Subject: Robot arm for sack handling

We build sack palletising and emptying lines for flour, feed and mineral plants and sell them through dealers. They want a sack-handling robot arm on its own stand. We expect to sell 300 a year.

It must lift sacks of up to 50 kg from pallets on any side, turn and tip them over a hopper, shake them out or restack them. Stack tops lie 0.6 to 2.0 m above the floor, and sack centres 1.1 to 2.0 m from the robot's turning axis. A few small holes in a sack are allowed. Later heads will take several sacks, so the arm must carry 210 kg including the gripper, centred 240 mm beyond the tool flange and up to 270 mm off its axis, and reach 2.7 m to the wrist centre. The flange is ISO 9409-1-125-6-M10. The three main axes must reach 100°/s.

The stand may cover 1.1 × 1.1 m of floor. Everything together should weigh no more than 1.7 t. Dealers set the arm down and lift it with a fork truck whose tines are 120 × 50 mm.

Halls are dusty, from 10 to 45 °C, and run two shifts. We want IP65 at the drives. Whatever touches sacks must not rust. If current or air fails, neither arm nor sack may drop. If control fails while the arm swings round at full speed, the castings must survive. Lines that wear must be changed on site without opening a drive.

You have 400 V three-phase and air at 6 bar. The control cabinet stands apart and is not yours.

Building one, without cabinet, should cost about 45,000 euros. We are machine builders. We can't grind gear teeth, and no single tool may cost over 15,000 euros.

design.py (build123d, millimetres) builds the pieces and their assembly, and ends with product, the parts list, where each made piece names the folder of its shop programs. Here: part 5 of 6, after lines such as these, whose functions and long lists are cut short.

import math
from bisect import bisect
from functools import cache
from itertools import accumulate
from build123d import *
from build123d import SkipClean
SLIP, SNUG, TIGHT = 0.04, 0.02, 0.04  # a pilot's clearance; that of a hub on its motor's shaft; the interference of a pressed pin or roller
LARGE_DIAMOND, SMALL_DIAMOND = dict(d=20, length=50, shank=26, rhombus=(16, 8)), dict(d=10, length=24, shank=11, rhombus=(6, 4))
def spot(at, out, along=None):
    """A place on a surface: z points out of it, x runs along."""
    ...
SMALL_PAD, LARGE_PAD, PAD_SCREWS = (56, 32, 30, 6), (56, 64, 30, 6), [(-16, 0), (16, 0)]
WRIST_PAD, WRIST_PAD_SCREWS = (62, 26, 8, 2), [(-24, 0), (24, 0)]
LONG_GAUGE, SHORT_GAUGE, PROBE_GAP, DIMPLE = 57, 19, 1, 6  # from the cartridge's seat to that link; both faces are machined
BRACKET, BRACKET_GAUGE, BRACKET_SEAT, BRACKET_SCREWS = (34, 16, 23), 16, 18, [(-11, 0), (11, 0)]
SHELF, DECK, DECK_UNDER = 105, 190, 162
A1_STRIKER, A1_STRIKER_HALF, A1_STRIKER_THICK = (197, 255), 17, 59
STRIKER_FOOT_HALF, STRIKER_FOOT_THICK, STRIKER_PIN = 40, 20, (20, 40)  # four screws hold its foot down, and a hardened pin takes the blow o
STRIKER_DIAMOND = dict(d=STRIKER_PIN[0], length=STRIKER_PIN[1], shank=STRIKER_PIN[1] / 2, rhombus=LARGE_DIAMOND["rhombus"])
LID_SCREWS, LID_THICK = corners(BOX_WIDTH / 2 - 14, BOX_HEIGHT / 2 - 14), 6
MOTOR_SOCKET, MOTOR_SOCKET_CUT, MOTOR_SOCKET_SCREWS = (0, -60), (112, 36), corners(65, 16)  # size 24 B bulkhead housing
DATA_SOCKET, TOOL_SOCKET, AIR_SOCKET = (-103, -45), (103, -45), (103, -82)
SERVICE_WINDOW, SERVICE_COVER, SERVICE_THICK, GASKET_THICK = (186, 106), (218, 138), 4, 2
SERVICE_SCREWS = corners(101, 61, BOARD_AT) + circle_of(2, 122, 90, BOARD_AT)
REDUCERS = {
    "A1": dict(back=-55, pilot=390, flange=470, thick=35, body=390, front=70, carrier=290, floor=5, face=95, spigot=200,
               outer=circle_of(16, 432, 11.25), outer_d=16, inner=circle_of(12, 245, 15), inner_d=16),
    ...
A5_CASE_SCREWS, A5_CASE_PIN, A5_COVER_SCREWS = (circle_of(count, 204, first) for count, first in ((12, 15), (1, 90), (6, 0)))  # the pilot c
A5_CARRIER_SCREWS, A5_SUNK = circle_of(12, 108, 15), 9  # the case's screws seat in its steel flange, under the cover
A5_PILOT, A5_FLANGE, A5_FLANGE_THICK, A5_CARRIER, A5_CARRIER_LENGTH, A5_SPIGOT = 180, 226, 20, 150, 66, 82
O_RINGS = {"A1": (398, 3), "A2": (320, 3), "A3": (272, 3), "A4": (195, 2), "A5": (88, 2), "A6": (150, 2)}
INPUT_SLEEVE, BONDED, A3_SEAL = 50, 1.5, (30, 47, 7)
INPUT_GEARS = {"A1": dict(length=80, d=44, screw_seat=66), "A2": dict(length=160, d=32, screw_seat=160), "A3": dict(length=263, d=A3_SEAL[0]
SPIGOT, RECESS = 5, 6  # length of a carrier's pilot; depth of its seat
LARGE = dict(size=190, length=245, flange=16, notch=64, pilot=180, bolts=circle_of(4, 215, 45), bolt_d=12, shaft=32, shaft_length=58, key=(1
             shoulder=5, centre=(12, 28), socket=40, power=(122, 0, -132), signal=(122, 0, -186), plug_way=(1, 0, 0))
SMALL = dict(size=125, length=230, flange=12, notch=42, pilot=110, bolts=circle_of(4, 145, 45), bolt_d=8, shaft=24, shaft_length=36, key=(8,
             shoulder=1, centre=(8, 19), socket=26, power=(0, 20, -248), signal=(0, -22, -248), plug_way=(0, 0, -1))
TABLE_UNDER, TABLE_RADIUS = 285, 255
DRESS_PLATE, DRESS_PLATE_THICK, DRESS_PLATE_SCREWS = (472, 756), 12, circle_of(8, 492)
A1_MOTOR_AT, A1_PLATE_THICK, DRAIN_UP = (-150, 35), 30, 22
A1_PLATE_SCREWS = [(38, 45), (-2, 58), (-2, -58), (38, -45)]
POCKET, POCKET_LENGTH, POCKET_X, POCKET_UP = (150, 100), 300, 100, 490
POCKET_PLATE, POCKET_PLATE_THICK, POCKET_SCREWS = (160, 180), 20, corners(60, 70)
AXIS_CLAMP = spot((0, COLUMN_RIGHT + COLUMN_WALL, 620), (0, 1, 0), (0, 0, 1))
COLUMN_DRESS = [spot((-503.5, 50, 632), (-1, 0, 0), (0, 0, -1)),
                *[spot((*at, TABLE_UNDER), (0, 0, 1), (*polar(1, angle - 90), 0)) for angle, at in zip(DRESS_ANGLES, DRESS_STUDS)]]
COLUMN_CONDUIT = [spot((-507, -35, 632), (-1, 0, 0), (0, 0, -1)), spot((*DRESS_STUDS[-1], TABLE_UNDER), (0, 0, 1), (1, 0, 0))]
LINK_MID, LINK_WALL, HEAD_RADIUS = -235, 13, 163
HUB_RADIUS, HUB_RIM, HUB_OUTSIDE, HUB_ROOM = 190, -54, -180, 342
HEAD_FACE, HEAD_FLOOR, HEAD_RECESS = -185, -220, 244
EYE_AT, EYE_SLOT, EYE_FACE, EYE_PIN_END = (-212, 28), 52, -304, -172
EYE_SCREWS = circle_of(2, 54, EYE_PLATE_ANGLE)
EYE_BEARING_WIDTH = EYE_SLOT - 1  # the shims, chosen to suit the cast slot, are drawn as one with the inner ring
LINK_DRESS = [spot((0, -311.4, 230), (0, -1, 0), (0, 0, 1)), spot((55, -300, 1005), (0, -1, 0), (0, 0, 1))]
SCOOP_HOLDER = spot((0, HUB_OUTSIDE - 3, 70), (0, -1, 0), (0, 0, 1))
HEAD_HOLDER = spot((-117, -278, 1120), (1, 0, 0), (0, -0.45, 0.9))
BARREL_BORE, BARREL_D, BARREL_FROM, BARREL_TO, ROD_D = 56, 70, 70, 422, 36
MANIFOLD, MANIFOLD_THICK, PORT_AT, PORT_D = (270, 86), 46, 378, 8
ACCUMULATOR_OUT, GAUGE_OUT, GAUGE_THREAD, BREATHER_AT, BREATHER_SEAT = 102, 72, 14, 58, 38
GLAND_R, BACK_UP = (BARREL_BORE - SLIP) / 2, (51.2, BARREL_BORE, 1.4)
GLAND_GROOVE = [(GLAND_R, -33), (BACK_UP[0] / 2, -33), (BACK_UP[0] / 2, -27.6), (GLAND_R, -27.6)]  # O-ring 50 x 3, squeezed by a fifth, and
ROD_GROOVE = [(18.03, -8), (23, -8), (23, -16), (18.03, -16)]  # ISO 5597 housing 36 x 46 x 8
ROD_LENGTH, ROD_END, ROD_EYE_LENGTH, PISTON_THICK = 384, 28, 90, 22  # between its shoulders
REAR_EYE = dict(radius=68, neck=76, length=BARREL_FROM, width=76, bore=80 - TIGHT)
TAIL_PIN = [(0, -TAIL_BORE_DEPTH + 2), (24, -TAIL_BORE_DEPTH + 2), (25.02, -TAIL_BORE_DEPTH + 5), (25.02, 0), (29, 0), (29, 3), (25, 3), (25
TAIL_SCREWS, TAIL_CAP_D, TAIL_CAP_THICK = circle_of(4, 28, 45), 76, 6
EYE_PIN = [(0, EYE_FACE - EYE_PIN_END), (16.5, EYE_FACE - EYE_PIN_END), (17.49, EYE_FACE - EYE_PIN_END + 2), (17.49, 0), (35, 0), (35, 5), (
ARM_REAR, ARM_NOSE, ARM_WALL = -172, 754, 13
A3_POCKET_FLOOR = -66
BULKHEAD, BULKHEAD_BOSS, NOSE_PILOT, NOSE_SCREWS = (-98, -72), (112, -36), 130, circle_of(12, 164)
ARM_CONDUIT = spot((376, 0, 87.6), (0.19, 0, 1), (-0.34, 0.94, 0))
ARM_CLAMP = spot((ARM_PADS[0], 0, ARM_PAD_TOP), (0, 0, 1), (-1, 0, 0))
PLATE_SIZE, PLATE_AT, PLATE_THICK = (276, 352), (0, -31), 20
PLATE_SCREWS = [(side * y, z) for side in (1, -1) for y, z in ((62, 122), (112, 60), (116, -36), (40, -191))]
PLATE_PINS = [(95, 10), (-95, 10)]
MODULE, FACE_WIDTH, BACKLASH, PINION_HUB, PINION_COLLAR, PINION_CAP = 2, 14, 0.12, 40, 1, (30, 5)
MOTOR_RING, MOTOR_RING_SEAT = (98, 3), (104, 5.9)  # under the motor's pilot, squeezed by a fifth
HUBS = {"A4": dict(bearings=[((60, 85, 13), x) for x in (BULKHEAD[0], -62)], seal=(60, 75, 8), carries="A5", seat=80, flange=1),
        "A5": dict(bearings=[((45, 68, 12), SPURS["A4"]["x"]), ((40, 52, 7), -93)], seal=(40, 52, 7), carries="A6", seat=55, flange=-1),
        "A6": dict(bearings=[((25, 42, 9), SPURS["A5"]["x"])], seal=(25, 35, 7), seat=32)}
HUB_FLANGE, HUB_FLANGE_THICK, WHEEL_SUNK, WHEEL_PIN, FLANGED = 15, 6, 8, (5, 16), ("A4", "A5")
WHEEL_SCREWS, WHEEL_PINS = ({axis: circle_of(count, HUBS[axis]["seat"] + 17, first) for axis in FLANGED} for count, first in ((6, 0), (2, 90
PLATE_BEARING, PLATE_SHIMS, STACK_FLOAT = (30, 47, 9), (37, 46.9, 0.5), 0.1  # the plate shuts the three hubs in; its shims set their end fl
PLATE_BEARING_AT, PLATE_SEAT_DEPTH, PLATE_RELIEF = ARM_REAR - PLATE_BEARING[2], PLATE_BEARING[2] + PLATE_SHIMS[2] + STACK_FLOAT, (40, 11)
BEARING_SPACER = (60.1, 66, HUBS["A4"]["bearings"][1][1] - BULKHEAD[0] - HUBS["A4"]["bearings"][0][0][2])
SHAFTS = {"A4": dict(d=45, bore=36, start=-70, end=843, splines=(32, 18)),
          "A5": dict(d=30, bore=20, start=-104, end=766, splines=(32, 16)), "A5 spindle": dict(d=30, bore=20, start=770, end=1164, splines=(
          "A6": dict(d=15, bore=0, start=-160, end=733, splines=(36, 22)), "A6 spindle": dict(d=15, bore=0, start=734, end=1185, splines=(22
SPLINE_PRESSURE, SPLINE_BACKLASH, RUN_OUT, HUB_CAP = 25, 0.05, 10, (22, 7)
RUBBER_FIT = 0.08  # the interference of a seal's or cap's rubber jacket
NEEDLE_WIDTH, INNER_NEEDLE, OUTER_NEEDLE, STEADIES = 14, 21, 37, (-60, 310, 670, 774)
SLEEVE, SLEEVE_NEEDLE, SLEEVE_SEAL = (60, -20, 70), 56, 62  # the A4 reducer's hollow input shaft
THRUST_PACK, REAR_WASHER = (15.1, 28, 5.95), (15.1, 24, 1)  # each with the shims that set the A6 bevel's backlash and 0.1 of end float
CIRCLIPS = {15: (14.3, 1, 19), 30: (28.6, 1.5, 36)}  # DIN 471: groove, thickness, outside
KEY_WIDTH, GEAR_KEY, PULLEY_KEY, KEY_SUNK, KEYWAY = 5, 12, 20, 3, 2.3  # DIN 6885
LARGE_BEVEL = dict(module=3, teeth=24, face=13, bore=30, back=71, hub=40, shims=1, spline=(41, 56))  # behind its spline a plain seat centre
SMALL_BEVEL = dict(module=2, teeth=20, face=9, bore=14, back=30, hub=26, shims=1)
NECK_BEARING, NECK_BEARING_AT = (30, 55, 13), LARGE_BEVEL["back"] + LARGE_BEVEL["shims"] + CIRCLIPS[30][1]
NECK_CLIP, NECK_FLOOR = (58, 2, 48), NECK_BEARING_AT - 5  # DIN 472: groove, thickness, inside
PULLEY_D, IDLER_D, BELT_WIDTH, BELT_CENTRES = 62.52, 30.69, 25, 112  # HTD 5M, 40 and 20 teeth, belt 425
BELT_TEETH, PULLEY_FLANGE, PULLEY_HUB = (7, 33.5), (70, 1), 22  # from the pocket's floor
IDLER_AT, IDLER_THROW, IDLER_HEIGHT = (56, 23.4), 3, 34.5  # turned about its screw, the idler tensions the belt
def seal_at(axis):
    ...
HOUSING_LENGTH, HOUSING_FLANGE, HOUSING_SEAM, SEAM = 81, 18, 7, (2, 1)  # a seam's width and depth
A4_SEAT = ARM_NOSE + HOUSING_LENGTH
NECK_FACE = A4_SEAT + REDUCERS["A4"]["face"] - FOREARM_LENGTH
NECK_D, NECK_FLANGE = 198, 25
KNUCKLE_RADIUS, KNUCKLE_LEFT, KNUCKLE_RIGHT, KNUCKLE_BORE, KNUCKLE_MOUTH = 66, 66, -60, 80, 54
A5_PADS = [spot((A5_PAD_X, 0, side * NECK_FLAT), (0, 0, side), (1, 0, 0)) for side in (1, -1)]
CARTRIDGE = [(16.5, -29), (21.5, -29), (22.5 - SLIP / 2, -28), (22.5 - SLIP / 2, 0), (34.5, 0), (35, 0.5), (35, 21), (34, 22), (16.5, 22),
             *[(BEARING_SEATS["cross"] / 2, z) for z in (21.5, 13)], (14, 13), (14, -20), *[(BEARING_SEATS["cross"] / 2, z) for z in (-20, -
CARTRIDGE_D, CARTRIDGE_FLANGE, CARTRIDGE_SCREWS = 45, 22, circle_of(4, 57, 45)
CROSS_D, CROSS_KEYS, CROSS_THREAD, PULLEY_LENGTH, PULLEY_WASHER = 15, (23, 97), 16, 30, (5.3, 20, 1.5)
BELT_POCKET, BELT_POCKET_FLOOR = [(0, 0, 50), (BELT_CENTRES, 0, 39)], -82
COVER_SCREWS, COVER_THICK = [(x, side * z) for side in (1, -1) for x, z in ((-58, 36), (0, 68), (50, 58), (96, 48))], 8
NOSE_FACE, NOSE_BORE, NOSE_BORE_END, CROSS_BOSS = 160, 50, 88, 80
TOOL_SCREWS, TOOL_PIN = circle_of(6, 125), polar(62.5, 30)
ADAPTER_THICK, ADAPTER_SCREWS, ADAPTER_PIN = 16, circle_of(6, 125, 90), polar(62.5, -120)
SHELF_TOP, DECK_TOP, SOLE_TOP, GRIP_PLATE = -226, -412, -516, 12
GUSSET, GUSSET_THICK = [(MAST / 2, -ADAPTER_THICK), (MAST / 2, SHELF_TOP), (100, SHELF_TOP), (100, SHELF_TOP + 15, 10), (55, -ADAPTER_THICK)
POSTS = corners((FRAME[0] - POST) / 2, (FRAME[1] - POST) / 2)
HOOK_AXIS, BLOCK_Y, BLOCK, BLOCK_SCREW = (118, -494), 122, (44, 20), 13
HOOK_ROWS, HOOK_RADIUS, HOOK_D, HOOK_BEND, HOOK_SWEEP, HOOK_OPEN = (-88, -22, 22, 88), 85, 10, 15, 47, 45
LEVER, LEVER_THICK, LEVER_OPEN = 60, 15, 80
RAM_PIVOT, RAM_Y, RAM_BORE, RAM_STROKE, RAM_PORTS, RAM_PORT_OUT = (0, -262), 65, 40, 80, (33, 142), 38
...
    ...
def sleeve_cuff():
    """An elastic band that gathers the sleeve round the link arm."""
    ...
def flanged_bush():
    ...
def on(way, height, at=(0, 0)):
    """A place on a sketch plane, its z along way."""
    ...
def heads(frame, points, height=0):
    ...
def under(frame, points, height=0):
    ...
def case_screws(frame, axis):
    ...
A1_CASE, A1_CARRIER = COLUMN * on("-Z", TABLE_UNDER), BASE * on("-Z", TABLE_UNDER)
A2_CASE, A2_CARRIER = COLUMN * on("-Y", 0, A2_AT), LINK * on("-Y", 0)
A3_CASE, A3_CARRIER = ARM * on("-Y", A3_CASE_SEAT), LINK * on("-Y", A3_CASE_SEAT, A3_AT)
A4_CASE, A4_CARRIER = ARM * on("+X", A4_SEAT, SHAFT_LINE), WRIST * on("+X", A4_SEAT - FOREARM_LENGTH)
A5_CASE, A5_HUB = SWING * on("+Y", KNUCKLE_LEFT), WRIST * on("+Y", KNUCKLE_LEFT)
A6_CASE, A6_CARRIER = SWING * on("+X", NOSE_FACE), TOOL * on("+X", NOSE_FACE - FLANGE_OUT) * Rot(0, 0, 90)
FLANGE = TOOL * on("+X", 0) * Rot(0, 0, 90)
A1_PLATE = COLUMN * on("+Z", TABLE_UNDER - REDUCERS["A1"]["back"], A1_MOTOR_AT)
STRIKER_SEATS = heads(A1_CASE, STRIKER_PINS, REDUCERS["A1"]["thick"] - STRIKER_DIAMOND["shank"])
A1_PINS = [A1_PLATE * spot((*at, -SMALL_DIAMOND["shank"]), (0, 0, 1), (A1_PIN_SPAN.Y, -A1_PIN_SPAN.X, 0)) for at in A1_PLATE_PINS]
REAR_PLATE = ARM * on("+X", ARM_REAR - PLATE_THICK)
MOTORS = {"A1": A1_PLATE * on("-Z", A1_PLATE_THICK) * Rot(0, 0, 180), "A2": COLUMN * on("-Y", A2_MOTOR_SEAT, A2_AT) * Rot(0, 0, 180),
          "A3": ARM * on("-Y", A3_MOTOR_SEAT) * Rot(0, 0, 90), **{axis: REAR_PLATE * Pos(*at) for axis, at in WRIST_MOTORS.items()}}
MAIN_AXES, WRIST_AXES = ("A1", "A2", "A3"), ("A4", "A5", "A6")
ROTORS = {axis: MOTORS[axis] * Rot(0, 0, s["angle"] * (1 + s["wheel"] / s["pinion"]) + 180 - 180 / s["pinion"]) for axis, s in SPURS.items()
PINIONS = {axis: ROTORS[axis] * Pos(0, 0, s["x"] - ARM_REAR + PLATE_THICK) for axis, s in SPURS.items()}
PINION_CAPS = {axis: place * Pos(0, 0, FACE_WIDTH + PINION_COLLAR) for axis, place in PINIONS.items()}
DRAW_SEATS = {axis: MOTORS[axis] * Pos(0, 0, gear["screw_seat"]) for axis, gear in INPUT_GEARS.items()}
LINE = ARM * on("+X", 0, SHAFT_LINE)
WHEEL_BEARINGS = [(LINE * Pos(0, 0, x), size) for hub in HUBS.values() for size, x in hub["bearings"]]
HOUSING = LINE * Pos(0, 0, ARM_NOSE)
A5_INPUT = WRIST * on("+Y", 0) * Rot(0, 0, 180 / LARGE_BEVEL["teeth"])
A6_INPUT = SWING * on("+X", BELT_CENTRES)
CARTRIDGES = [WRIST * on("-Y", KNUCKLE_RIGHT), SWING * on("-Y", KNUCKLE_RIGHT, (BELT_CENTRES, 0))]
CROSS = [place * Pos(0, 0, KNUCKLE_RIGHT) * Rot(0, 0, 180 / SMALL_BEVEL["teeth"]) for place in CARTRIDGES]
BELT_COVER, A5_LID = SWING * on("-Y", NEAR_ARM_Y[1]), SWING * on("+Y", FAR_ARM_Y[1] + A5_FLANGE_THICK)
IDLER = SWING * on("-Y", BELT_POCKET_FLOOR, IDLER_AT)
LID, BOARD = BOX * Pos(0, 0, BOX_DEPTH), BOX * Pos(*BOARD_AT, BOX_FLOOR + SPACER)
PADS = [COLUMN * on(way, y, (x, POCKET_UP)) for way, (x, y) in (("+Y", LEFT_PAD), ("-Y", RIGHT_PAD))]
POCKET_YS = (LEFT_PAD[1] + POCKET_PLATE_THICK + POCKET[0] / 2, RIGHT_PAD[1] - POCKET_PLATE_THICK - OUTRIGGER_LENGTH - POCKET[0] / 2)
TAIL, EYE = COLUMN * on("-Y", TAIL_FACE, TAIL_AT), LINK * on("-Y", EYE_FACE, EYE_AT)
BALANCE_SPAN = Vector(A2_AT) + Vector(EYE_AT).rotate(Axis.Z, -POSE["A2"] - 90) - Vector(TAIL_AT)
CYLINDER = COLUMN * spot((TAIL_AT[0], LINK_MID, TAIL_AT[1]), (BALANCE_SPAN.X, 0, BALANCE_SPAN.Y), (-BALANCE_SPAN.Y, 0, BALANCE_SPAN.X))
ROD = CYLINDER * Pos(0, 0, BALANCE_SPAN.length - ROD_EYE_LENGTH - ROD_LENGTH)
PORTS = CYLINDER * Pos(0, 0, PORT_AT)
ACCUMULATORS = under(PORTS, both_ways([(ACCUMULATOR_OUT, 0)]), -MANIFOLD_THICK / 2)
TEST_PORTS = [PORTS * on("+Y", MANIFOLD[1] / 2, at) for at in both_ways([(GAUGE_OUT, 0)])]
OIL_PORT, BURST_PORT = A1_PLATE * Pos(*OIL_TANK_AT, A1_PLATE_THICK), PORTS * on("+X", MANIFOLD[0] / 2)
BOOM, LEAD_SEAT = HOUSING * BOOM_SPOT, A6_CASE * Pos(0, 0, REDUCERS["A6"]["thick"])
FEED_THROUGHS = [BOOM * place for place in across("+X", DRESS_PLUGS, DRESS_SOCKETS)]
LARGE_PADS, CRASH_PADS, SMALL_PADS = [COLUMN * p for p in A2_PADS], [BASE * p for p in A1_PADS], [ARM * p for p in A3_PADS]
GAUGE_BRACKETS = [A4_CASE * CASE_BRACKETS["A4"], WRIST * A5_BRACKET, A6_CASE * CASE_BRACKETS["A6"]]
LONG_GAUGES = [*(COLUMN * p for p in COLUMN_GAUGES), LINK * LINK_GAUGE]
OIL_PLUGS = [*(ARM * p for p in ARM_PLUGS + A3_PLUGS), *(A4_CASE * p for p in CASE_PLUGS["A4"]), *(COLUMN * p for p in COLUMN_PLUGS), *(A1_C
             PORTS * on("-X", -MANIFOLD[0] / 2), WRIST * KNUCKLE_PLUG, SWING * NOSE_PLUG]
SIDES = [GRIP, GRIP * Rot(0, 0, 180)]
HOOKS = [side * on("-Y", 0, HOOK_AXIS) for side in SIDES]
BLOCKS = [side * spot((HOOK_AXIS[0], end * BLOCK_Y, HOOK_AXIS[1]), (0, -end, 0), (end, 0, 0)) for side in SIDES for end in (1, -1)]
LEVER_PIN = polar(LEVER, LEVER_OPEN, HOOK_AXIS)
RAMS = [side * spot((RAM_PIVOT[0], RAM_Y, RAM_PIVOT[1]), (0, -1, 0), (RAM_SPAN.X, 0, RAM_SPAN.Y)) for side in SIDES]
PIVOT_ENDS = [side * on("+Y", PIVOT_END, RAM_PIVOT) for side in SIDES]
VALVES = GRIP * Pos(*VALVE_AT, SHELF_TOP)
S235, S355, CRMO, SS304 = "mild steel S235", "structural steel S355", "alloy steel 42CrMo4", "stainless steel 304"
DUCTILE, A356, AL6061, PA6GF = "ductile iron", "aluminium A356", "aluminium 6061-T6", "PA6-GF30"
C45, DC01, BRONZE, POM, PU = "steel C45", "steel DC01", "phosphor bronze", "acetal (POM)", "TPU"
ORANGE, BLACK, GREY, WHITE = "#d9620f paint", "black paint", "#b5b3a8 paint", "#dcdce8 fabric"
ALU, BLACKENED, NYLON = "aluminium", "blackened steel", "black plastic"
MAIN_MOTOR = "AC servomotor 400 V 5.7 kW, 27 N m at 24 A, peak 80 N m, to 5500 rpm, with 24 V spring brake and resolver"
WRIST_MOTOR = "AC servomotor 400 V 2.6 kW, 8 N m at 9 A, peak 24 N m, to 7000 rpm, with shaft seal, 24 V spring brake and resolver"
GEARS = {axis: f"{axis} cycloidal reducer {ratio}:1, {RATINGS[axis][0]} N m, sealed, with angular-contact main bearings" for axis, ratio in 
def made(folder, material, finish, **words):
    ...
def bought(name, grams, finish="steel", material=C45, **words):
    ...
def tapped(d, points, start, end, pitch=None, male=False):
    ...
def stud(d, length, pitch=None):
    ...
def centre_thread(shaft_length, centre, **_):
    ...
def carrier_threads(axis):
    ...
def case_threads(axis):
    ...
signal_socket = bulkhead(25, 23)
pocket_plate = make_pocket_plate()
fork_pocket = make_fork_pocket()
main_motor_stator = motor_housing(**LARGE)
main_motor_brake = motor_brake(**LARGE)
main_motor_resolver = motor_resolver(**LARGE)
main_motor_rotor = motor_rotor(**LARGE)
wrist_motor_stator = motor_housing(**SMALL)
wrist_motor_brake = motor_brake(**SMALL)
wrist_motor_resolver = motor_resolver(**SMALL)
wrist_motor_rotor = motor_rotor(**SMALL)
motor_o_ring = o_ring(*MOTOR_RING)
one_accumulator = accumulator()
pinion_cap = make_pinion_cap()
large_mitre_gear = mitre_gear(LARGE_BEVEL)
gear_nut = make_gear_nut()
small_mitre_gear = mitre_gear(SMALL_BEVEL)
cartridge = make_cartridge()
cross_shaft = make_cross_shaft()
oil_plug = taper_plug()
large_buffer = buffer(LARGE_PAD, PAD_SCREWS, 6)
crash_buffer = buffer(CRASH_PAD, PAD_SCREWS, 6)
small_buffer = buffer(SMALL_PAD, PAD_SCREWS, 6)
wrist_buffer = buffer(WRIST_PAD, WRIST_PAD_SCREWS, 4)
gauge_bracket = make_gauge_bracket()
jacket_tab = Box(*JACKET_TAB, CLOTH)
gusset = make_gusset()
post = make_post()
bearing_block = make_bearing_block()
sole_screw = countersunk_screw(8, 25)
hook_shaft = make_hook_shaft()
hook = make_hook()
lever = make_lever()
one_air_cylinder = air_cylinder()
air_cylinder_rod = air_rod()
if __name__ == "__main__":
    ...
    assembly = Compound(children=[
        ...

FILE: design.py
        *[place * cap_screw(4, 12) for place in heads(LID, SERVICE_SCREWS, LID_THICK + GASKET_THICK + SERVICE_THICK)],  # Service screw
        LID * Pos(*MOTOR_SOCKET, LID_THICK) * motor_socket(),  # Motor socket-1
        *[place * cap_screw(4, 10) for place in heads(LID * Pos(*MOTOR_SOCKET), MOTOR_SOCKET_SCREWS, LID_THICK + 5)],  # Socket screw
        *[place * signal_socket for place in heads(LID, [DATA_SOCKET, TOOL_SOCKET], LID_THICK)],  # Signal socket
        LID * Pos(*AIR_SOCKET, LID_THICK) * bulkhead(16, 15),  # Air coupling-1
        A1_CASE * reducer_case("A1", 104),  # A1 reducer case-1
        A1_CARRIER * reducer_carrier("A1", 100, [(113, 96, 100)]),  # A1 reducer carrier-1
        A1_CASE * Pos(0, 0, 0.4 * O_RINGS["A1"][1]) * o_ring(*O_RINGS["A1"]),  # A1 O-ring-1
        MOTORS["A1"] * input_gear(**INPUT_GEARS["A1"]),  # A1 input gear-1
        *[place * cap_screw(16, 60) for place in case_screws(A1_CASE, "A1")[2:-2]],  # A1 case screw
        A1_CASE * Pos(0, 0, REDUCERS["A1"]["thick"]) * make_striker(),  # Striker-1
        *[place * cap_screw(16, 120) for place in heads(A1_CASE, STRIKER_SCREWS, REDUCERS["A1"]["thick"] + A1_STRIKER_THICK)],  # Striker screw
        *[place * cap_screw(16, 80) for place in heads(A1_CASE, STRIKER_FOOT_SCREWS, REDUCERS["A1"]["thick"] + STRIKER_FOOT_THICK)],  # Striker foot screw
        STRIKER_SEATS[0] * dowel(*STRIKER_PIN),  # Striker pin-1
        STRIKER_SEATS[1] * diamond_pin(**STRIKER_DIAMOND),  # Striker diamond pin-1
        BASE * Pos(0, 0, DECK) * Rot(0, 0, 180) * make_drag_ring(),  # Drag ring-1
        *[place * cap_screw(16, 55) for place in under(BASE, REDUCERS["A1"]["inner"], DECK_UNDER)],  # A1 carrier screw
        COLUMN * make_column(),  # Column-1
        COLUMN * Pos(0, 0, TABLE_UNDER - DRESS_PLATE_THICK) * make_dress_plate(),  # Dress plate-1
        *[place * cap_screw(6, 20) for place in under(COLUMN, DRESS_PLATE_SCREWS, TABLE_UNDER - DRESS_PLATE_THICK)],  # Dress plate screw
        A1_PLATE * make_a1_motor_flange(),  # A1 motor flange-1
        *[place * cap_screw(10, 30) for place in heads(A1_PLATE, A1_PLATE_SCREWS, 14)],  # Motor flange screw
        *[place * pocket_plate for place in PADS],  # Pocket plate
        PADS[1] * Pos(0, -10, POCKET_PLATE_THICK) * make_outrigger(),  # Outrigger-1
        *[COLUMN * on("+X", POCKET_X - POCKET_LENGTH / 2, (y, POCKET_UP)) * fork_pocket for y in POCKET_YS],  # Fork pocket
        *[p * cap_screw(12, 35) for face in PADS for p in heads(face, POCKET_SCREWS, POCKET_PLATE_THICK)],  # Pocket screw
        MOTORS["A1"] * main_motor_stator,  # Main motor stator-1
        MOTORS["A2"] * main_motor_stator,  # Main motor stator-2
        MOTORS["A3"] * main_motor_stator,  # Main motor stator-3
        MOTORS["A1"] * main_motor_brake,  # Main motor brake-1
        MOTORS["A2"] * main_motor_brake,  # Main motor brake-2
        MOTORS["A3"] * main_motor_brake,  # Main motor brake-3
        MOTORS["A1"] * main_motor_resolver,  # Main motor resolver-1
        MOTORS["A2"] * main_motor_resolver,  # Main motor resolver-2
        MOTORS["A3"] * main_motor_resolver,  # Main motor resolver-3
        MOTORS["A1"] * main_motor_rotor,  # Main motor rotor-1
        MOTORS["A2"] * main_motor_rotor,  # Main motor rotor-2
        MOTORS["A3"] * main_motor_rotor,  # Main motor rotor-3
        DRAW_SEATS["A1"] * ring(12.7, 18, BONDED),  # Bonded seal-1
        DRAW_SEATS["A2"] * ring(12.7, 18, BONDED),  # Bonded seal-2
        DRAW_SEATS["A3"] * ring(12.7, 18, BONDED),  # Bonded seal-3
        OIL_PORT * ring(12.7, 18, BONDED),  # Bonded seal-4
        BURST_PORT * ring(12.7, 18, BONDED),  # Bonded seal-5
        OIL_PORT * Pos(0, 0, BONDED) * oil_tank(),  # Oil tank-1
        BURST_PORT * Pos(0, 0, BONDED) * burst_plug(),  # Burst disc-1
        DRAW_SEATS["A1"] * Pos(0, 0, BONDED) * cap_screw(12, 30),  # A1 draw screw-1
        DRAW_SEATS["A2"] * Pos(0, 0, BONDED) * cap_screw(12, 120),  # A2 draw screw-1
        DRAW_SEATS["A3"] * Pos(0, 0, BONDED) * cap_screw(12, 220),  # A3 draw screw-1
        MOTORS["A1"] * Pos(0, 0, 10) * ring(INPUT_SLEEVE, 72, 8),  # Main input seal-1
        MOTORS["A2"] * Pos(0, 0, 10) * ring(INPUT_SLEEVE, 72, 8),  # Main input seal-2
        ARM * on("+Y", A3_POCKET_FLOOR + 1) * ring(*A3_SEAL),  # A3 input seal-1
        *[place * cap_screw(12, 30) for place in under(MOTORS["A1"], LARGE["bolts"], -LARGE["flange"])],  # Main motor screw
        *[place * cap_screw(12, 30) for place in under(MOTORS["A2"], LARGE["bolts"], -LARGE["flange"])],  # Main motor screw
        *[place * cap_screw(12, 30) for place in under(MOTORS["A3"], LARGE["bolts"], -LARGE["flange"])],  # Main motor screw
        *[MOTORS[axis] * wrist_motor_stator for axis in WRIST_AXES],  # Wrist motor stator
        *[MOTORS[axis] * wrist_motor_brake for axis in WRIST_AXES],  # Wrist motor brake
        *[MOTORS[axis] * wrist_motor_resolver for axis in WRIST_AXES],  # Wrist motor resolver
        ROTORS["A4"] * wrist_motor_rotor,  # Wrist motor rotor-1
        ROTORS["A5"] * wrist_motor_rotor,  # Wrist motor rotor-2
        ROTORS["A6"] * wrist_motor_rotor,  # Wrist motor rotor-3
        *[MOTORS[axis] * Pos(0, 0, MOTOR_RING_SEAT[1] - 0.4 * MOTOR_RING[1]) * motor_o_ring for axis in WRIST_AXES],  # Motor O-ring
        *[p * cap_screw(8, 25) for axis in WRIST_AXES for p in under(MOTORS[axis], SMALL["bolts"], -SMALL["flange"])],  # Wrist motor screw
        A2_CASE * reducer_case("A2", INPUT_SLEEVE + 1),  # A2 reducer case-1
        A2_CARRIER * reducer_carrier("A2", 0, [(INPUT_SLEEVE + 1, 20, 34), (33, 34, 141)]),  # A2 reducer carrier-1
        A2_CASE * Pos(0, 0, 0.4 * O_RINGS["A2"][1]) * o_ring(*O_RINGS["A2"]),  # A2 O-ring-1
        MOTORS["A2"] * input_gear(**INPUT_GEARS["A2"]),  # A2 input gear-1
        *[place * cap_screw(16, 60) for place in case_screws(A2_CASE, "A2")],  # A2 case screw
        LINK * make_link_arm(),  # Link arm-1
        *[place * cap_screw(16, 60) for place in heads(LINK * on("-Y", HUB_OUTSIDE), REDUCERS["A2"]["inner"])],  # Link screw
        *[place * cap_screw(16, 60) for place in heads(LINK * on("-Y", HEAD_FLOOR, A3_AT), REDUCERS["A3"]["inner"])],  # Link screw
        *[place * large_buffer for place in LARGE_PADS],  # Buffer
        *[place * crash_buffer for place in CRASH_PADS],  # Crash buffer
        *[place * small_buffer for place in SMALL_PADS],  # Small buffer
        *[p * cap_screw(6, 16) for place in LARGE_PADS + CRASH_PADS + SMALL_PADS for p in heads(place, PAD_SCREWS, SMALL_PAD[3])],  # Buffer screw
        TAIL * make_tail_pin(),  # Tail pin-1
        TAIL * Pos(0, 0, 3) * inner_ring(50, 80, 40),  # Tail bearing inner ring-1
        TAIL * Pos(0, 0, 3.5) * outer_ring(50, 80, 39),  # Tail bearing outer ring-1
        TAIL * Pos(0, 0, TAIL_PIN[-1][1]) * make_tail_cap(),  # Tail cap-1
        *[place * cap_screw(8, 20) for place in heads(TAIL, TAIL_SCREWS, TAIL_PIN[-1][1] + TAIL_CAP_THICK)],  # Tail screw
        CYLINDER * spot((0, 0, 0), (0, 1, 0), (0, 0, 1)) * make_rear_eye(),  # Rear eye-1
        CYLINDER * make_barrel(),  # Barrel-1
        PORTS * Pos(0, 0, -MANIFOLD_THICK / 2) * make_manifold(),  # Manifold-1
        CYLINDER * Pos(0, 0, BARREL_TO) * make_gland(),  # Gland-1
        CYLINDER * Pos(0, 0, BARREL_TO + GLAND_GROOVE[0][1] + 2) * o_ring(50, 3),  # Gland O-ring-1
        CYLINDER * Pos(0, 0, BARREL_TO + GLAND_GROOVE[-1][1] - BACK_UP[2]) * back_up_ring(),  # Back-up ring-1
        CYLINDER * Pos(0, 0, BARREL_TO + ROD_GROOVE[-1][1]) * ring(ROD_D - 1.2, 46, 8),  # Rod seal-1
        CYLINDER * Pos(0, 0, BARREL_TO) * boot(),  # Rod boot-1
        CYLINDER * Pos(0, 0, BARREL_TO + 2.5) * hose_clip(),  # Boot clip-1
        *[place * ring(18.7, 26, BONDED) for place in ACCUMULATORS],  # Large port seal
        *[place * Pos(0, 0, BONDED) * one_accumulator for place in ACCUMULATORS],  # Accumulator
        *[place * ring(10.7, 16, BONDED) for place in TEST_PORTS],  # Small port seal
        TEST_PORTS[0] * Pos(0, 0, BONDED) * gauge(),  # Pressure gauge-1
        TEST_PORTS[1] * Pos(0, 0, BONDED) * fitting(10, 10, 20, 30),  # Filling valve-1
        CYLINDER * on("+X", BREATHER_SEAT, (0, BREATHER_AT)) * fitting(10, 10, 16, 30),  # Breather-1
        ROD * make_piston_rod(),  # Piston rod-1
        ROD * Pos(0, 0, -PISTON_THICK) * make_piston(),  # Piston-1
        ROD * Pos(0, 0, 7 - PISTON_THICK) * ring(46, BARREL_BORE + 1.2, 6.2, 0.9),  # Piston seal-1
        CYLINDER * spot((0, 0, BALANCE_SPAN.length), (0, 1, 0), (0, 0, -1)) * make_rod_eye(),  # Rod eye-1

        LINK * on("-Y", LINK_MID + EYE_BEARING_WIDTH / 2, EYE_AT) * inner_ring(35, 62, EYE_BEARING_WIDTH),  # Eye bearing inner ring-1
        LINK * on("-Y", LINK_MID + 18, EYE_AT) * outer_ring(35, 62, 36),  # Eye bearing outer ring-1
        EYE * make_eye_pin(),  # Eye pin-1
        *[place * cap_screw(6, 16) for place in heads(EYE, EYE_SCREWS, EYE_PIN[-1][1])],  # Eye screw
        EYE * Pos(0, 0, EYE_PIN[-1][1]) * grease_nipple(),  # Grease nipple-1
        CYLINDER * on("+X", REAR_EYE["radius"]) * grease_nipple(),  # Grease nipple-2
        A3_CASE * reducer_case("A3", 31),  # A3 reducer case-1
        A3_CARRIER * reducer_carrier("A3", 0, [(31, REDUCERS["A3"]["floor"], 58)]),  # A3 reducer carrier-1
        A3_CASE * Pos(0, 0, 0.4 * O_RINGS["A3"][1]) * o_ring(*O_RINGS["A3"]),  # A3 O-ring-1
        MOTORS["A3"] * input_gear(**INPUT_GEARS["A3"]),  # A3 input gear-1
        *[place * cap_screw(12, 50) for place in case_screws(A3_CASE, "A3")],  # A3 case screw
        ARM * make_forearm(),  # Forearm-1
        REAR_PLATE * make_motor_plate(),  # Motor plate-1
        *[place * cap_screw(8, 25) for place in under(REAR_PLATE, PLATE_SCREWS, 9)],  # Motor plate screw
        REAR_PLATE * Pos(*PLATE_PINS[0], 8) * dowel(10, 24),  # Dowel-1
        A1_PINS[0] * dowel(10, 24),  # Dowel-2
        A1_PINS[1] * diamond_pin(**SMALL_DIAMOND),  # Small diamond pin-1
        REAR_PLATE * spot((*PLATE_PINS[1], PLATE_THICK + SMALL_DIAMOND["shank"]), (0, 0, -1), (0, 1, 0)) * diamond_pin(**SMALL_DIAMOND),  # Small diamond pin-2
        FLANGE * spot((*TOOL_PIN, -SMALL_DIAMOND["shank"]), (0, 0, 1), (-TOOL_PIN[1], TOOL_PIN[0], 0)) * diamond_pin(**SMALL_DIAMOND),  # Small diamond pin-3
        PINIONS["A4"] * pinion("A4"),  # A4 pinion-1
        LINE * wheel("A4"),  # A4 wheel-1
        LINE * make_a4_hub(),  # A4 hub-1
        *[place * cap_screw(5, 12) for place in heads(LINE * flange_face("A4"), WHEEL_SCREWS["A4"], FACE_WIDTH - WHEEL_SUNK)],  # Wheel screw
        *[place * spring_pin(*WHEEL_PIN) for place in heads(LINE * flange_face("A4"), WHEEL_PINS["A4"], -HUB_FLANGE_THICK)],  # Wheel pin
        LINE * make_a4_tube(),  # A4 tube-1
        PINIONS["A5"] * pinion("A5"),  # A5 pinion-1
        LINE * wheel("A5"),  # A5 wheel-1
        LINE * make_a5_hub(),  # A5 hub-1
        *[place * cap_screw(5, 12) for place in heads(LINE * flange_face("A5"), WHEEL_SCREWS["A5"], FACE_WIDTH - WHEEL_SUNK)],  # Wheel screw
        *[place * spring_pin(*WHEEL_PIN) for place in heads(LINE * flange_face("A5"), WHEEL_PINS["A5"], -HUB_FLANGE_THICK)],  # Wheel pin
        LINE * make_a5_tube(),  # A5 tube-1
        PINIONS["A6"] * pinion("A6"),  # A6 pinion-1
        LINE * wheel("A6"),  # A6 wheel-1
        LINE * make_a6_hub(),  # A6 hub-1
        LINE * make_a6_shaft(),  # A6 shaft-1
        LINE * make_a5_spindle(),  # A5 spindle-1
        LINE * make_a6_spindle(),  # A6 spindle-1
        LINE * Pos(0, 0, muff_span("A5")[0]) * make_a5_muff(),  # A5 muff-1
        LINE * Pos(0, 0, muff_span("A6")[0]) * make_a6_muff(),  # A6 muff-1
        PINION_CAPS["A4"] * pinion_cap,  # Pinion cap-1
        PINION_CAPS["A5"] * pinion_cap,  # Pinion cap-2
        PINION_CAPS["A6"] * pinion_cap,  # Pinion cap-3
        PINION_CAPS["A4"] * Pos(0, 0, PINION_CAP[1]) * countersunk_screw(8, 60),  # A4 draw screw-1
        PINION_CAPS["A5"] * Pos(0, 0, PINION_CAP[1]) * countersunk_screw(8, 45),  # A5 draw screw-1
        PINION_CAPS["A6"] * Pos(0, 0, PINION_CAP[1]) * countersunk_screw(8, 20),  # A6 draw screw-1
        LINE * Pos(SMALL_BEVEL["bore"] / 2 - KEY_SUNK, 0, A6_KEY) * parallel_key(GEAR_KEY),  # Key-1
        *[shaft * Pos(SMALL_BEVEL["bore"] / 2 - KEY_SUNK, 0, CROSS_KEYS[0]) * parallel_key(GEAR_KEY) for shaft in (*CROSS, A6_INPUT)],  # Key
        LINE * Pos(HUBS["A6"]["seat"] / 2 - KEY_SUNK, 0, WHEEL_KEY) * parallel_key(GEAR_KEY),  # Key-5
        *[shaft * Pos(CROSS_D / 2 - KEY_SUNK, 0, CROSS_KEYS[1]) * parallel_key(PULLEY_KEY) for shaft in CROSS],  # Pulley key
        *[place * ball_inner(*size) for place, size in WHEEL_BEARINGS[:2]],  # Bulkhead bearing inner ring
        *[place * ball_outer(*size) for place, size in WHEEL_BEARINGS[:2]],  # Bulkhead bearing outer ring
        WHEEL_BEARINGS[1][0] * Pos(0, 0, -BEARING_SPACER[2]) * make_bearing_spacer(),  # Bearing spacer-1
        *[place * ball_inner(*size) for place, size in WHEEL_BEARINGS[2:3]],  # A5 wheel bearing inner ring
        *[place * ball_outer(*size) for place, size in WHEEL_BEARINGS[2:3]],  # A5 wheel bearing outer ring
        *[place * ball_inner(*size) for place, size in WHEEL_BEARINGS[3:4]],  # A5 hub bearing inner ring
        *[place * ball_outer(*size) for place, size in WHEEL_BEARINGS[3:4]],  # A5 hub bearing outer ring
        *[place * ball_inner(*size) for place, size in WHEEL_BEARINGS[4:]],  # A6 wheel bearing inner ring
        *[place * ball_outer(*size) for place, size in WHEEL_BEARINGS[4:]],  # A6 wheel bearing outer ring
        LINE * Pos(0, 0, PLATE_BEARING_AT) * ball_inner(*PLATE_BEARING),  # Plate bearing inner ring-1
        LINE * Pos(0, 0, PLATE_BEARING_AT) * ball_outer(*PLATE_BEARING),  # Plate bearing outer ring-1
        LINE * Pos(0, 0, ARM_REAR - PLATE_SEAT_DEPTH) * ring(*PLATE_SHIMS),  # Plate shim pack-1
        *[LINE * Pos(0, 0, z) * shaft_seal(*HUBS["A4"]["seal"]) for z in (seal_at("A4"), A4_SEAT + SLEEVE[1], A4_SEAT + SLEEVE_SEAL)],  # A4 shaft seal
        LINE * Pos(0, 0, seal_at("A5")) * shaft_seal(*HUBS["A5"]["seal"]),  # A5 shaft seal-1
        LINE * Pos(0, 0, seal_at("A6")) * shaft_seal(*HUBS["A6"]["seal"]),  # A6 shaft seal-1
        LINE * Pos(0, 0, PLATE_BEARING_AT) * end_cap(HUB_CAP[0] + RUBBER_FIT, HUB_CAP[1]),  # Hub cap-1
        A4_CASE * Pos(0, 0, SLEEVE_NEEDLE) * ring(30.04, OUTER_NEEDLE + TIGHT, NEEDLE_WIDTH),  # Outer needle bush-1
        LINE * Pos(0, 0, SHAFTS["A5 spindle"]["end"] - NEEDLE_WIDTH) * ring(15.04, INNER_NEEDLE + TIGHT, NEEDLE_WIDTH),  # Inner needle bush-1
        *[LINE * Pos(0, 0, z) * ring(15.2, SHAFTS["A5"]["bore"], 20) for z in STEADIES],  # Steady bush
        WRIST * on("-X", -SMALL_BEVEL["back"]) * ring(*THRUST_PACK),  # Front thrust bearing-1
        LINE * Pos(0, 0, CLIPS_AT["A6 spindle"][0] + CIRCLIPS[15][1]) * ring(*REAR_WASHER),  # Rear thrust washer-1
        *[LINE * Pos(0, 0, z) * circlip(*CIRCLIPS[15]) for z in CLIPS_AT["A6 spindle"] + CLIPS_AT["A6"]],  # Shaft circlip
        *[LINE * Pos(0, 0, z) * circlip(*CIRCLIPS[30]) for z in CLIPS_AT["A5 spindle"] + CLIPS_AT["A5"]],  # Tube circlip
        HOUSING * make_wrist_housing(),  # Wrist housing-1
        *[place * cap_screw(10, 35) for place in heads(HOUSING, NOSE_SCREWS, HOUSING_FLANGE)],  # Wrist housing screw
        A4_CASE * reducer_case("A4", SLEEVE[0] + 0.06),  # A4 reducer case-1
        A4_CARRIER * reducer_carrier("A4", SLEEVE[0] + 0.06, [(HUBS["A4"]["seal"][1], SLEEVE_SEAL, REDUCERS["A4"]["face"] + SPIGOT)]),  # A4 reducer carrier-1
        A4_CASE * Pos(0, 0, 0.4 * O_RINGS["A4"][1]) * o_ring(*O_RINGS["A4"]),  # A4 O-ring-1
        A4_CASE * a4_input_sleeve(),  # A4 input sleeve-1
        *[place * cap_screw(10, 80) for place in case_screws(A4_CASE, "A4")],  # A4 case screw
        WRIST * make_wrist_body(),  # Wrist body-1
        *[place * cap_screw(10, 45) for place in heads(WRIST * on("+X", NECK_FACE + NECK_FLANGE), REDUCERS["A4"]["inner"])],  # Wrist body screw
        WRIST * on("-X", -NECK_BEARING_AT) * ball_inner(*NECK_BEARING),  # Neck bearing inner ring-1
        WRIST * on("-X", -NECK_BEARING_AT) * ball_outer(*NECK_BEARING),  # Neck bearing outer ring-1
        WRIST * on("+X", -NECK_BEARING_AT) * circlip(*NECK_CLIP),  # Neck circlip-1
        WRIST * on("-X", 0) * large_mitre_gear,  # Large mitre gear-1
        A5_INPUT * large_mitre_gear,  # Large mitre gear-2
        WRIST * on("+X", -LARGE_BEVEL["spline"][0]) * gear_nut,  # Gear nut-1
        A5_INPUT * on("-Z", LARGE_BEVEL["spline"][0]) * gear_nut,  # Gear nut-2
        WRIST * on("-X", 0) * small_mitre_gear,  # Small mitre gear-1
        CROSS[0] * small_mitre_gear,  # Small mitre gear-2
        CROSS[1] * small_mitre_gear,  # Small mitre gear-3
        A6_INPUT * small_mitre_gear,  # Small mitre gear-4
        *[place * shim_pack(**LARGE_BEVEL) for place in (WRIST * on("-X", 0), A5_INPUT)],  # Large shim pack
        *[place * shim_pack(**SMALL_BEVEL) for place in (*CROSS, A6_INPUT)],  # Small shim pack
        WRIST * on("+X", KNUCKLE_MOUTH - 11) * end_cap(KNUCKLE_BORE, 8),  # Sealing cap-1
        SWING * make_swing_frame(),  # Swing frame-1
        A5_CASE * a5_case(),  # A5 reducer case-1
        A5_HUB * a5_carrier(),  # A5 reducer carrier-1
        A5_HUB * Pos(0, 0, 0.4 * O_RINGS["A5"][1]) * o_ring(*O_RINGS["A5"]),  # A5 O-ring-1
        A5_INPUT * input_shaft(LARGE_BEVEL, KNUCKLE_LEFT + A5_CARRIER_LENGTH + 4),  # A5 input shaft-1
        *[place * cap_screw(10, 70) for place in heads(A5_HUB, A5_CARRIER_SCREWS, A5_CARRIER_LENGTH - 11)],  # A5 carrier screw
        A5_LID * make_a5_cover(),  # A5 cover-1
        *[place * cap_screw(5, 16) for place in heads(A5_LID, A5_COVER_SCREWS, 6)],  # A5 cover screw
        *[place * cap_screw(8, 30) for place in heads(A5_LID, A5_CASE_SCREWS, -A5_SUNK)],  # A5 case screw
        A5_LID * Pos(*A5_CASE_PIN[0], -A5_FLANGE_THICK - SMALL_DIAMOND["shank"]) * diamond_pin(**SMALL_DIAMOND),  # Small diamond pin-4
        CARTRIDGES[0] * cartridge,  # Cartridge-1
        CARTRIDGES[1] * cartridge,  # Cartridge-2
        *[place * cap_screw(5, 30) for place in heads(CARTRIDGES[0], CARTRIDGE_SCREWS, CARTRIDGE_FLANGE)],  # Cartridge screw
        *[place * cap_screw(5, 30) for place in heads(CARTRIDGES[1], CARTRIDGE_SCREWS, CARTRIDGE_FLANGE)],  # Cartridge screw
        CROSS[0] * cross_shaft,  # Cross shaft-1
        CROSS[1] * cross_shaft,  # Cross shaft-2
        CARTRIDGES[0] * Pos(0, 0, CARTRIDGE[0][1]) * ball_inner(15, 32, 9),  # Cross bearing inner ring-1
        CARTRIDGES[0] * Pos(0, 0, CARTRIDGE_FLANGE - 9) * ball_inner(15, 32, 9),  # Cross bearing inner ring-2
        CARTRIDGES[1] * Pos(0, 0, CARTRIDGE[0][1]) * ball_inner(15, 32, 9),  # Cross bearing inner ring-3
        CARTRIDGES[1] * Pos(0, 0, CARTRIDGE_FLANGE - 9) * ball_inner(15, 32, 9),  # Cross bearing inner ring-4
        CARTRIDGES[0] * Pos(0, 0, CARTRIDGE[0][1]) * ball_outer(15, 32, 9),  # Cross bearing outer ring-1
        CARTRIDGES[0] * Pos(0, 0, CARTRIDGE_FLANGE - 9) * ball_outer(15, 32, 9),  # Cross bearing outer ring-2
        CARTRIDGES[1] * Pos(0, 0, CARTRIDGE[0][1]) * ball_outer(15, 32, 9),  # Cross bearing outer ring-3
        CARTRIDGES[1] * Pos(0, 0, CARTRIDGE_FLANGE - 9) * ball_outer(15, 32, 9),  # Cross bearing outer ring-4
        CARTRIDGES[0] * Pos(0, 0, 10) * ball_inner(70, 90, 10),  # Swing bearing inner ring-1
        CARTRIDGES[0] * Pos(0, 0, 10) * ball_outer(70, 90, 10),  # Swing bearing outer ring-1
        CROSS[0] * Pos(0, 0, -BELT_POCKET_FLOOR) * pulley(flanged=False),  # Plain pulley-1
        CROSS[1] * Pos(0, 0, -BELT_POCKET_FLOOR) * pulley(flanged=True),  # Flanged pulley-1
        *[shaft * ring(*PULLEY_WASHER, PULLEY_LENGTH - BELT_POCKET_FLOOR) for shaft in CROSS],  # Pulley washer
        *[shaft * Pos(0, 0, PULLEY_LENGTH - BELT_POCKET_FLOOR + PULLEY_WASHER[2]) * cap_screw(5, 12) for shaft in CROSS],  # Pulley screw
        IDLER * idler_hub(),  # Idler hub-1
        IDLER * idler_wheel(),  # Idler wheel-1
        IDLER * Pos(IDLER_THROW, 0, IDLER_HEIGHT) * button_screw(8, 45),  # Idler screw-1
        SWING * on("-Y", BELT_POCKET_FLOOR - (sum(BELT_TEETH) - BELT_WIDTH) / 2) * belt(),  # Belt-1
        BELT_COVER * make_belt_cover(),  # Belt cover-1
        *[place * cap_screw(5, 16) for place in heads(BELT_COVER, COVER_SCREWS, COVER_THICK)],  # Cover screw
        A6_CASE * reducer_case("A6", 20.06),  # A6 reducer case-1
        A6_CARRIER * reducer_carrier("A6", 0, [(20.06, 4, 25.1)]),  # A6 reducer carrier-1
        A6_CASE * Pos(0, 0, 0.4 * O_RINGS["A6"][1]) * o_ring(*O_RINGS["A6"]),  # A6 O-ring-1
        A6_INPUT * input_shaft(SMALL_BEVEL, NOSE_FACE + 25 - BELT_CENTRES),  # A6 input shaft-1
        *[place * cap_screw(8, 30) for place in case_screws(A6_CASE, "A6")],  # A6 case screw
        FLANGE * make_tool_flange(),  # Tool flange-1
        *[place * cap_screw(10, 25) for place in heads(FLANGE, REDUCERS["A6"]["inner"], -11)],  # Flange screw
        *[WRIST * p * wrist_buffer for p in A5_PADS],  # Wrist buffer
        *[p * cap_screw(4, 10) for place in A5_PADS for p in heads(WRIST * place, WRIST_PAD_SCREWS, WRIST_PAD[3])],  # Wrist buffer screw
        *[place * oil_plug for place in OIL_PLUGS],  # Oil plug
        *[place * gauge_cartridge(LONG_GAUGE) for place in LONG_GAUGES],  # Zeroing cartridge
        *[place * gauge_bracket for place in GAUGE_BRACKETS],  # Gauge bracket
        *[p * cap_screw(4, 25) for place in GAUGE_BRACKETS for p in bracket_screws(place, BRACKET_SEAT)],  # Bracket screw
        *[place * BRACKET_CARTRIDGE * gauge_cartridge(SHORT_GAUGE) for place in GAUGE_BRACKETS],  # Short zeroing cartridge
        COLUMN * AXIS_CLAMP * holder(*HOLDERS["axis"]),  # Axis clamp-1
        *[COLUMN * p * holder(*HOLDERS["dress"]) for p in COLUMN_DRESS],  # Dress holder
        *[LINK * p * holder(*HOLDERS["dress"]) for p in LINK_DRESS],  # Dress holder
        *[COLUMN * p * holder(*HOLDERS["conduit"]) for p in COLUMN_CONDUIT],  # Conduit holder
        ARM * ARM_CONDUIT * holder(*HOLDERS["conduit"]),  # Conduit holder-3
        LINK * SCOOP_HOLDER * holder(*HOLDERS["scoop"]),  # Scoop holder-1
        LINK * HEAD_HOLDER * holder(*HOLDERS["head"]),  # Head holder-1
        ARM * ARM_CLAMP * holder(*HOLDERS["arm"]),  # Arm clamp-1
        BOOM * holder(*HOLDERS["wrist"], 16, 125),  # Wrist dress holder-1
        FEED_THROUGHS[0] * bulkhead(16, 12),  # Tool feed-through-1
        FEED_THROUGHS[1] * bulkhead(16, 15),  # Air coupling-2
        GRIP * make_adapter(),  # Adapter-1
        *[place * cap_screw(10, 30) for place in under(GRIP, ADAPTER_SCREWS, -ADAPTER_THICK)],  # Adapter screw
        GRIP * Pos(0, 0, DECK_TOP) * make_mast(),  # Mast-1
        *[side * on("-Y", GUSSET_THICK / 2) * gusset for side in SIDES],  # Gusset
        GRIP * Pos(0, 0, SHELF_TOP - GRIP_PLATE) * make_valve_shelf(),  # Valve shelf-1
        GRIP * Pos(0, 0, DECK_TOP - GRIP_PLATE) * make_deck_plate(),  # Deck plate-1
        GRIP * Pos(0, 0, SOLE_TOP - GRIP_PLATE) * make_sole_plate(),  # Sole plate-1
        *[place * post for place in heads(GRIP, POSTS, SOLE_TOP)],  # Post
        *[place * bearing_block for place in BLOCKS],  # Bearing block
        *[block * Pos(0, 0, BLOCK[1] / 2) * flanged_bush() for block in BLOCKS],  # Bush
        *[place * cap_screw(8, 25) for place in heads(GRIP, POSTS + BLOCK_SCREWS, DECK_TOP)],  # Deck screw
        *[place * sole_screw for place in under(GRIP, POSTS, SOLE_TOP - GRIP_PLATE)],  # Sole screw
        HOOKS[0] * Rot(0, 0, HOOK_OPEN) * hook_shaft,  # Hook shaft-1
        HOOKS[1] * Rot(0, 0, HOOK_OPEN) * hook_shaft,  # Hook shaft-2
        *[HOOKS[0] * Rot(0, 0, HOOK_OPEN) * Pos(0, 0, z) * hook for z in HOOK_ROWS],  # Hook
        *[HOOKS[1] * Rot(0, 0, HOOK_OPEN) * Pos(0, 0, z) * hook for z in HOOK_ROWS],  # Hook
        HOOKS[0] * Rot(0, 0, LEVER_OPEN) * Pos(0, 0, -LEVER_FACE) * lever,  # Lever-1
        HOOKS[1] * Rot(0, 0, LEVER_OPEN) * Pos(0, 0, -LEVER_FACE) * lever,  # Lever-2
        SIDES[0] * on("+Y", LEVER_FACE, LEVER_PIN) * shoulder_screw(16),  # Lever pin-1
        SIDES[1] * on("+Y", LEVER_FACE, LEVER_PIN) * shoulder_screw(16),  # Lever pin-2
        GRIP * on("+Y", 0, RAM_PIVOT) * make_pivot_pin(),  # Pivot pin-1
        *[place * ring(6.4, 18, 1.6) for place in PIVOT_ENDS],  # Pivot washer
        *[end * Pos(0, 0, 1.6) * cap_screw(6, 10) for end in PIVOT_ENDS],  # Pivot screw
        RAMS[0] * one_air_cylinder,  # Air cylinder-1
        RAMS[1] * one_air_cylinder,  # Air cylinder-2
        RAMS[0] * air_cylinder_rod,  # Air cylinder rod-1
        RAMS[1] * air_cylinder_rod,  # Air cylinder rod-2
        VALVES * valve_box(),  # Valve box-1
        *[place * cap_screw(6, 16) for place in heads(VALVES, VALVE_SCREWS, 4)],  # Valve screw
        VALVES * Pos(*RESERVOIR_PORT) * reservoir(),  # Air reservoir-1
        GRIP * GRIP_CLAMP * holder(*HOLDERS["gripper"]),  # Gripper clamp-1
        LEAD_SEAT * make_lead_arm(),  # Lead arm-1
        *[place * cap_screw(5, 35) for place in heads(LEAD_SEAT, LEAD_ARM_SCREWS, LEAD_ARM[-1][1])],  # Lead arm screw
        LEAD_SEAT * LEAD_CLAMP * holder(*HOLDERS["gripper"]),  # Gripper clamp-2
        ARM * make_jacket_left(),  # Jacket left-1
        ARM * make_jacket_right(),  # Jacket right-1
        ARM * on("-Y", JACKET_SIDE) * make_jacket_side(),  # Jacket side-1
        *[place * jacket_tab for place in heads(ARM * on("-Y", JACKET_SIDE), JACKET_TABS, -CLOTH / 2)],  # Jacket tab
        WRIST * make_hood_left(),  # Hood left-1
        WRIST * make_hood_right(),  # Hood right-1
        LINK * make_sleeve_outer(),  # Sleeve outer-1
        LINK * make_sleeve_inner(),  # Sleeve inner-1
        LINE * Pos(0, 0, JACKET_SEAMS[-1][0][0] - 15) * ring(238, 238 + 2 * CUFF_THICK, 20),  # Arm cuff-1
        WRIST * on("+X", PANEL_ENDS["hood"][0]) * ring(NECK_D, NECK_D + 2 * WRIST_CUFF_THICK, 11),  # Wrist cuff-1
        A6_CASE * ring(206, 206 + 2 * CUFF_THICK, 30),  # Flange cuff-1
        LINK * sleeve_cuff(),  # Sleeve cuff-1
    ])

    product = {
        "name": "Sack-handling robot, six axes, 210 kg",
        "yearly": 300,
        "pieces": {
            # Pedestal
            "Foot plate": made("foot_plate", S235, BLACK),
            "Leg": made("leg", S355, BLACK),
            "Rail": made("rail", S355, BLACK),
            "Top plate": made("top_plate", S235, BLACK),
            "Anchor": bought("bonded anchor M20 x 250, grade 8.8, with nut and washer", 240, "zinc steel"),
            "Locating pin": {"bought": "ISO2338 20x50"},
            "Diamond pin": bought("relieved dowel pin 20 r6 x 50, hardened and ground", 100),
            "Base washer": {"bought": "ISO7089 M24"},
            "Base bolt": {"bought": "ISO4017 M24x80"},
            # Base
            "Base": made("base", DUCTILE, ORANGE),
            "Guard band": made("guard_band", DC01, "#26272b paint"),
            "Band screw": {"bought": "ISO4762 M6x12"},
            "Cable tube": made("cable_tube", POM, "black plastic"),
            "Base clamp": bought("cable clamp 38 on M10 stud", 120, NYLON, PA6GF, threads=stud(10, 12)),
            "Floor plate": made("floor_plate", DC01, BLACK),
            "Floor screw": {"bought": "ISO4762 M6x12"},
            "Connector box": made("connector_box", A356, BLACK),
            "Box screw": {"bought": "ISO4762 M8x20"},

            "Earth screw": {"bought": "ISO4762 M6x10"},
            "Box grommet": bought("split cable grommet 38 in 56", 30, "black rubber", "rubber NBR"),
            "Lid cord": bought("O-ring cord 2 mm, spliced to a ring", 4, "black rubber", "rubber NBR"),
            "Board spacer": bought("nylon spacer 3.2 x 6 x 10", 1, "white plastic", "PA6"),
            "Resolver board": made("resolver_board", "FR4", "green"),
            "Board screw": {"bought": "ISO4762 M3x16"},
            "Socket plate": made("socket_plate", AL6061, BLACK),
            "Socket plate screw": {"bought": "ISO4762 M6x16"},
            "Service gasket": made("service_gasket", "rubber NBR", "black rubber"),
            "Service cover": made("service_cover", AL6061, BLACK),
            "Service screw": {"bought": "ISO4762 M4x12"},
            "Motor socket": bought("modular heavy-duty bulkhead socket size 24 B, 500 V: 9 poles of 40 A, 24 of 16 A, 4 earth terminals", 450, "grey paint", "aluminium A380"),
            "Socket screw": {"bought": "ISO4762 M4x10"},
            "Signal socket": bought("M23 panel socket, 12 poles", 70, "nickel", "brass C360", threads=stud(25, 14, 1.5)),
            "Air coupling": bought("bulkhead push-in fitting for 10 mm hose", 40, "nickel", "brass C360", threads=stud(16, 14, 1.5)),
            # A1 and column
            "A1 reducer case": bought(GEARS["A1"], 52000, ORANGE, threads=case_threads("A1") + tapped(10, [(A1_MOTOR_AT[0] + u, -A1_MOTOR_AT[1] - v) for u, v in A1_PLATE_SCREWS], -55, -35)),
            "A1 reducer carrier": bought(GEARS["A1"], 38000, threads=carrier_threads("A1")),
            "A1 O-ring": {"bought": "ORING {}x{}".format(*O_RINGS["A1"]), "material": "rubber NBR"},
            "A1 input gear": bought(GEARS["A1"], 700),
            "A1 case screw": {"bought": "ISO4762 M16x60"},
            "A1 carrier screw": {"bought": "ISO4762 M16x55"},
            "Striker": made("striker", S355, BLACKENED),
            "Striker screw": {"bought": "ISO4762 M16x120"},
            "Striker foot screw": {"bought": "ISO4762 M16x80"},
            "Striker pin": bought("hardened dowel pin ISO 8734, 20 m6 x 40", 97),
            "Striker diamond pin": bought("relieved dowel pin 20 r6 x 40, hardened and ground", 82),
            "Crash buffer": bought("single-use crash buffer 80 x 50 x 140, aluminium crush core between steel plates, 115 kN over 90 mm", 870, ALU, AL6061),
            "Drag ring": made("drag_ring", S355, BLACKENED),
            "Column": made("column", DUCTILE, ORANGE),
            "Dress plate": made("dress_plate", S235, "#26272b paint"),
            "Dress plate screw": {"bought": "ISO4762 M6x20"},
            "A1 motor flange": made("a1_motor_flange", AL6061, ALU),
            "Motor flange screw": {"bought": "ISO4762 M10x30"},
            "Small diamond pin": bought("relieved dowel pin 10 r6 x 24, hardened and ground", 11),
            "Oil tank": bought("oil expansion tank 0.4 l, M12 x 1.5, with sight glass and vented filler cap", 250, ALU, AL6061, threads=stud(12, 10, 1.5)),
            "Pocket plate": made("pocket_plate", S355, GREY),
            "Outrigger": made("outrigger", S355, GREY),
            "Fork pocket": made("fork_pocket", S355, GREY),
            "Pocket screw": {"bought": "ISO4762 M12x35"},
            # Motors
            "Main motor stator": bought(MAIN_MOTOR, 15500, BLACK),
            "Main motor brake": bought(MAIN_MOTOR, 2200),
            "Main motor resolver": bought(MAIN_MOTOR, 300),
            "Main motor rotor": bought(MAIN_MOTOR, 7000, threads=centre_thread(**LARGE)),
            "Bonded seal": bought("bonded sealing washer 12.7 x 18 x 1.5", 1),
            "A1 draw screw": {"bought": "ISO4762 M12x30"},
            "A2 draw screw": {"bought": "ISO4762 M12x120"},
            "A3 draw screw": {"bought": "ISO4762 M12x220"},
            "Main input seal": bought("radial shaft seal 50 x 72 x 8", 30, "brown rubber", "rubber FKM"),
            "Main motor screw": {"bought": "ISO4762 M12x30"},
            "Wrist motor stator": bought(WRIST_MOTOR, 6800, BLACK),
            "Wrist motor brake": bought(WRIST_MOTOR, 900),
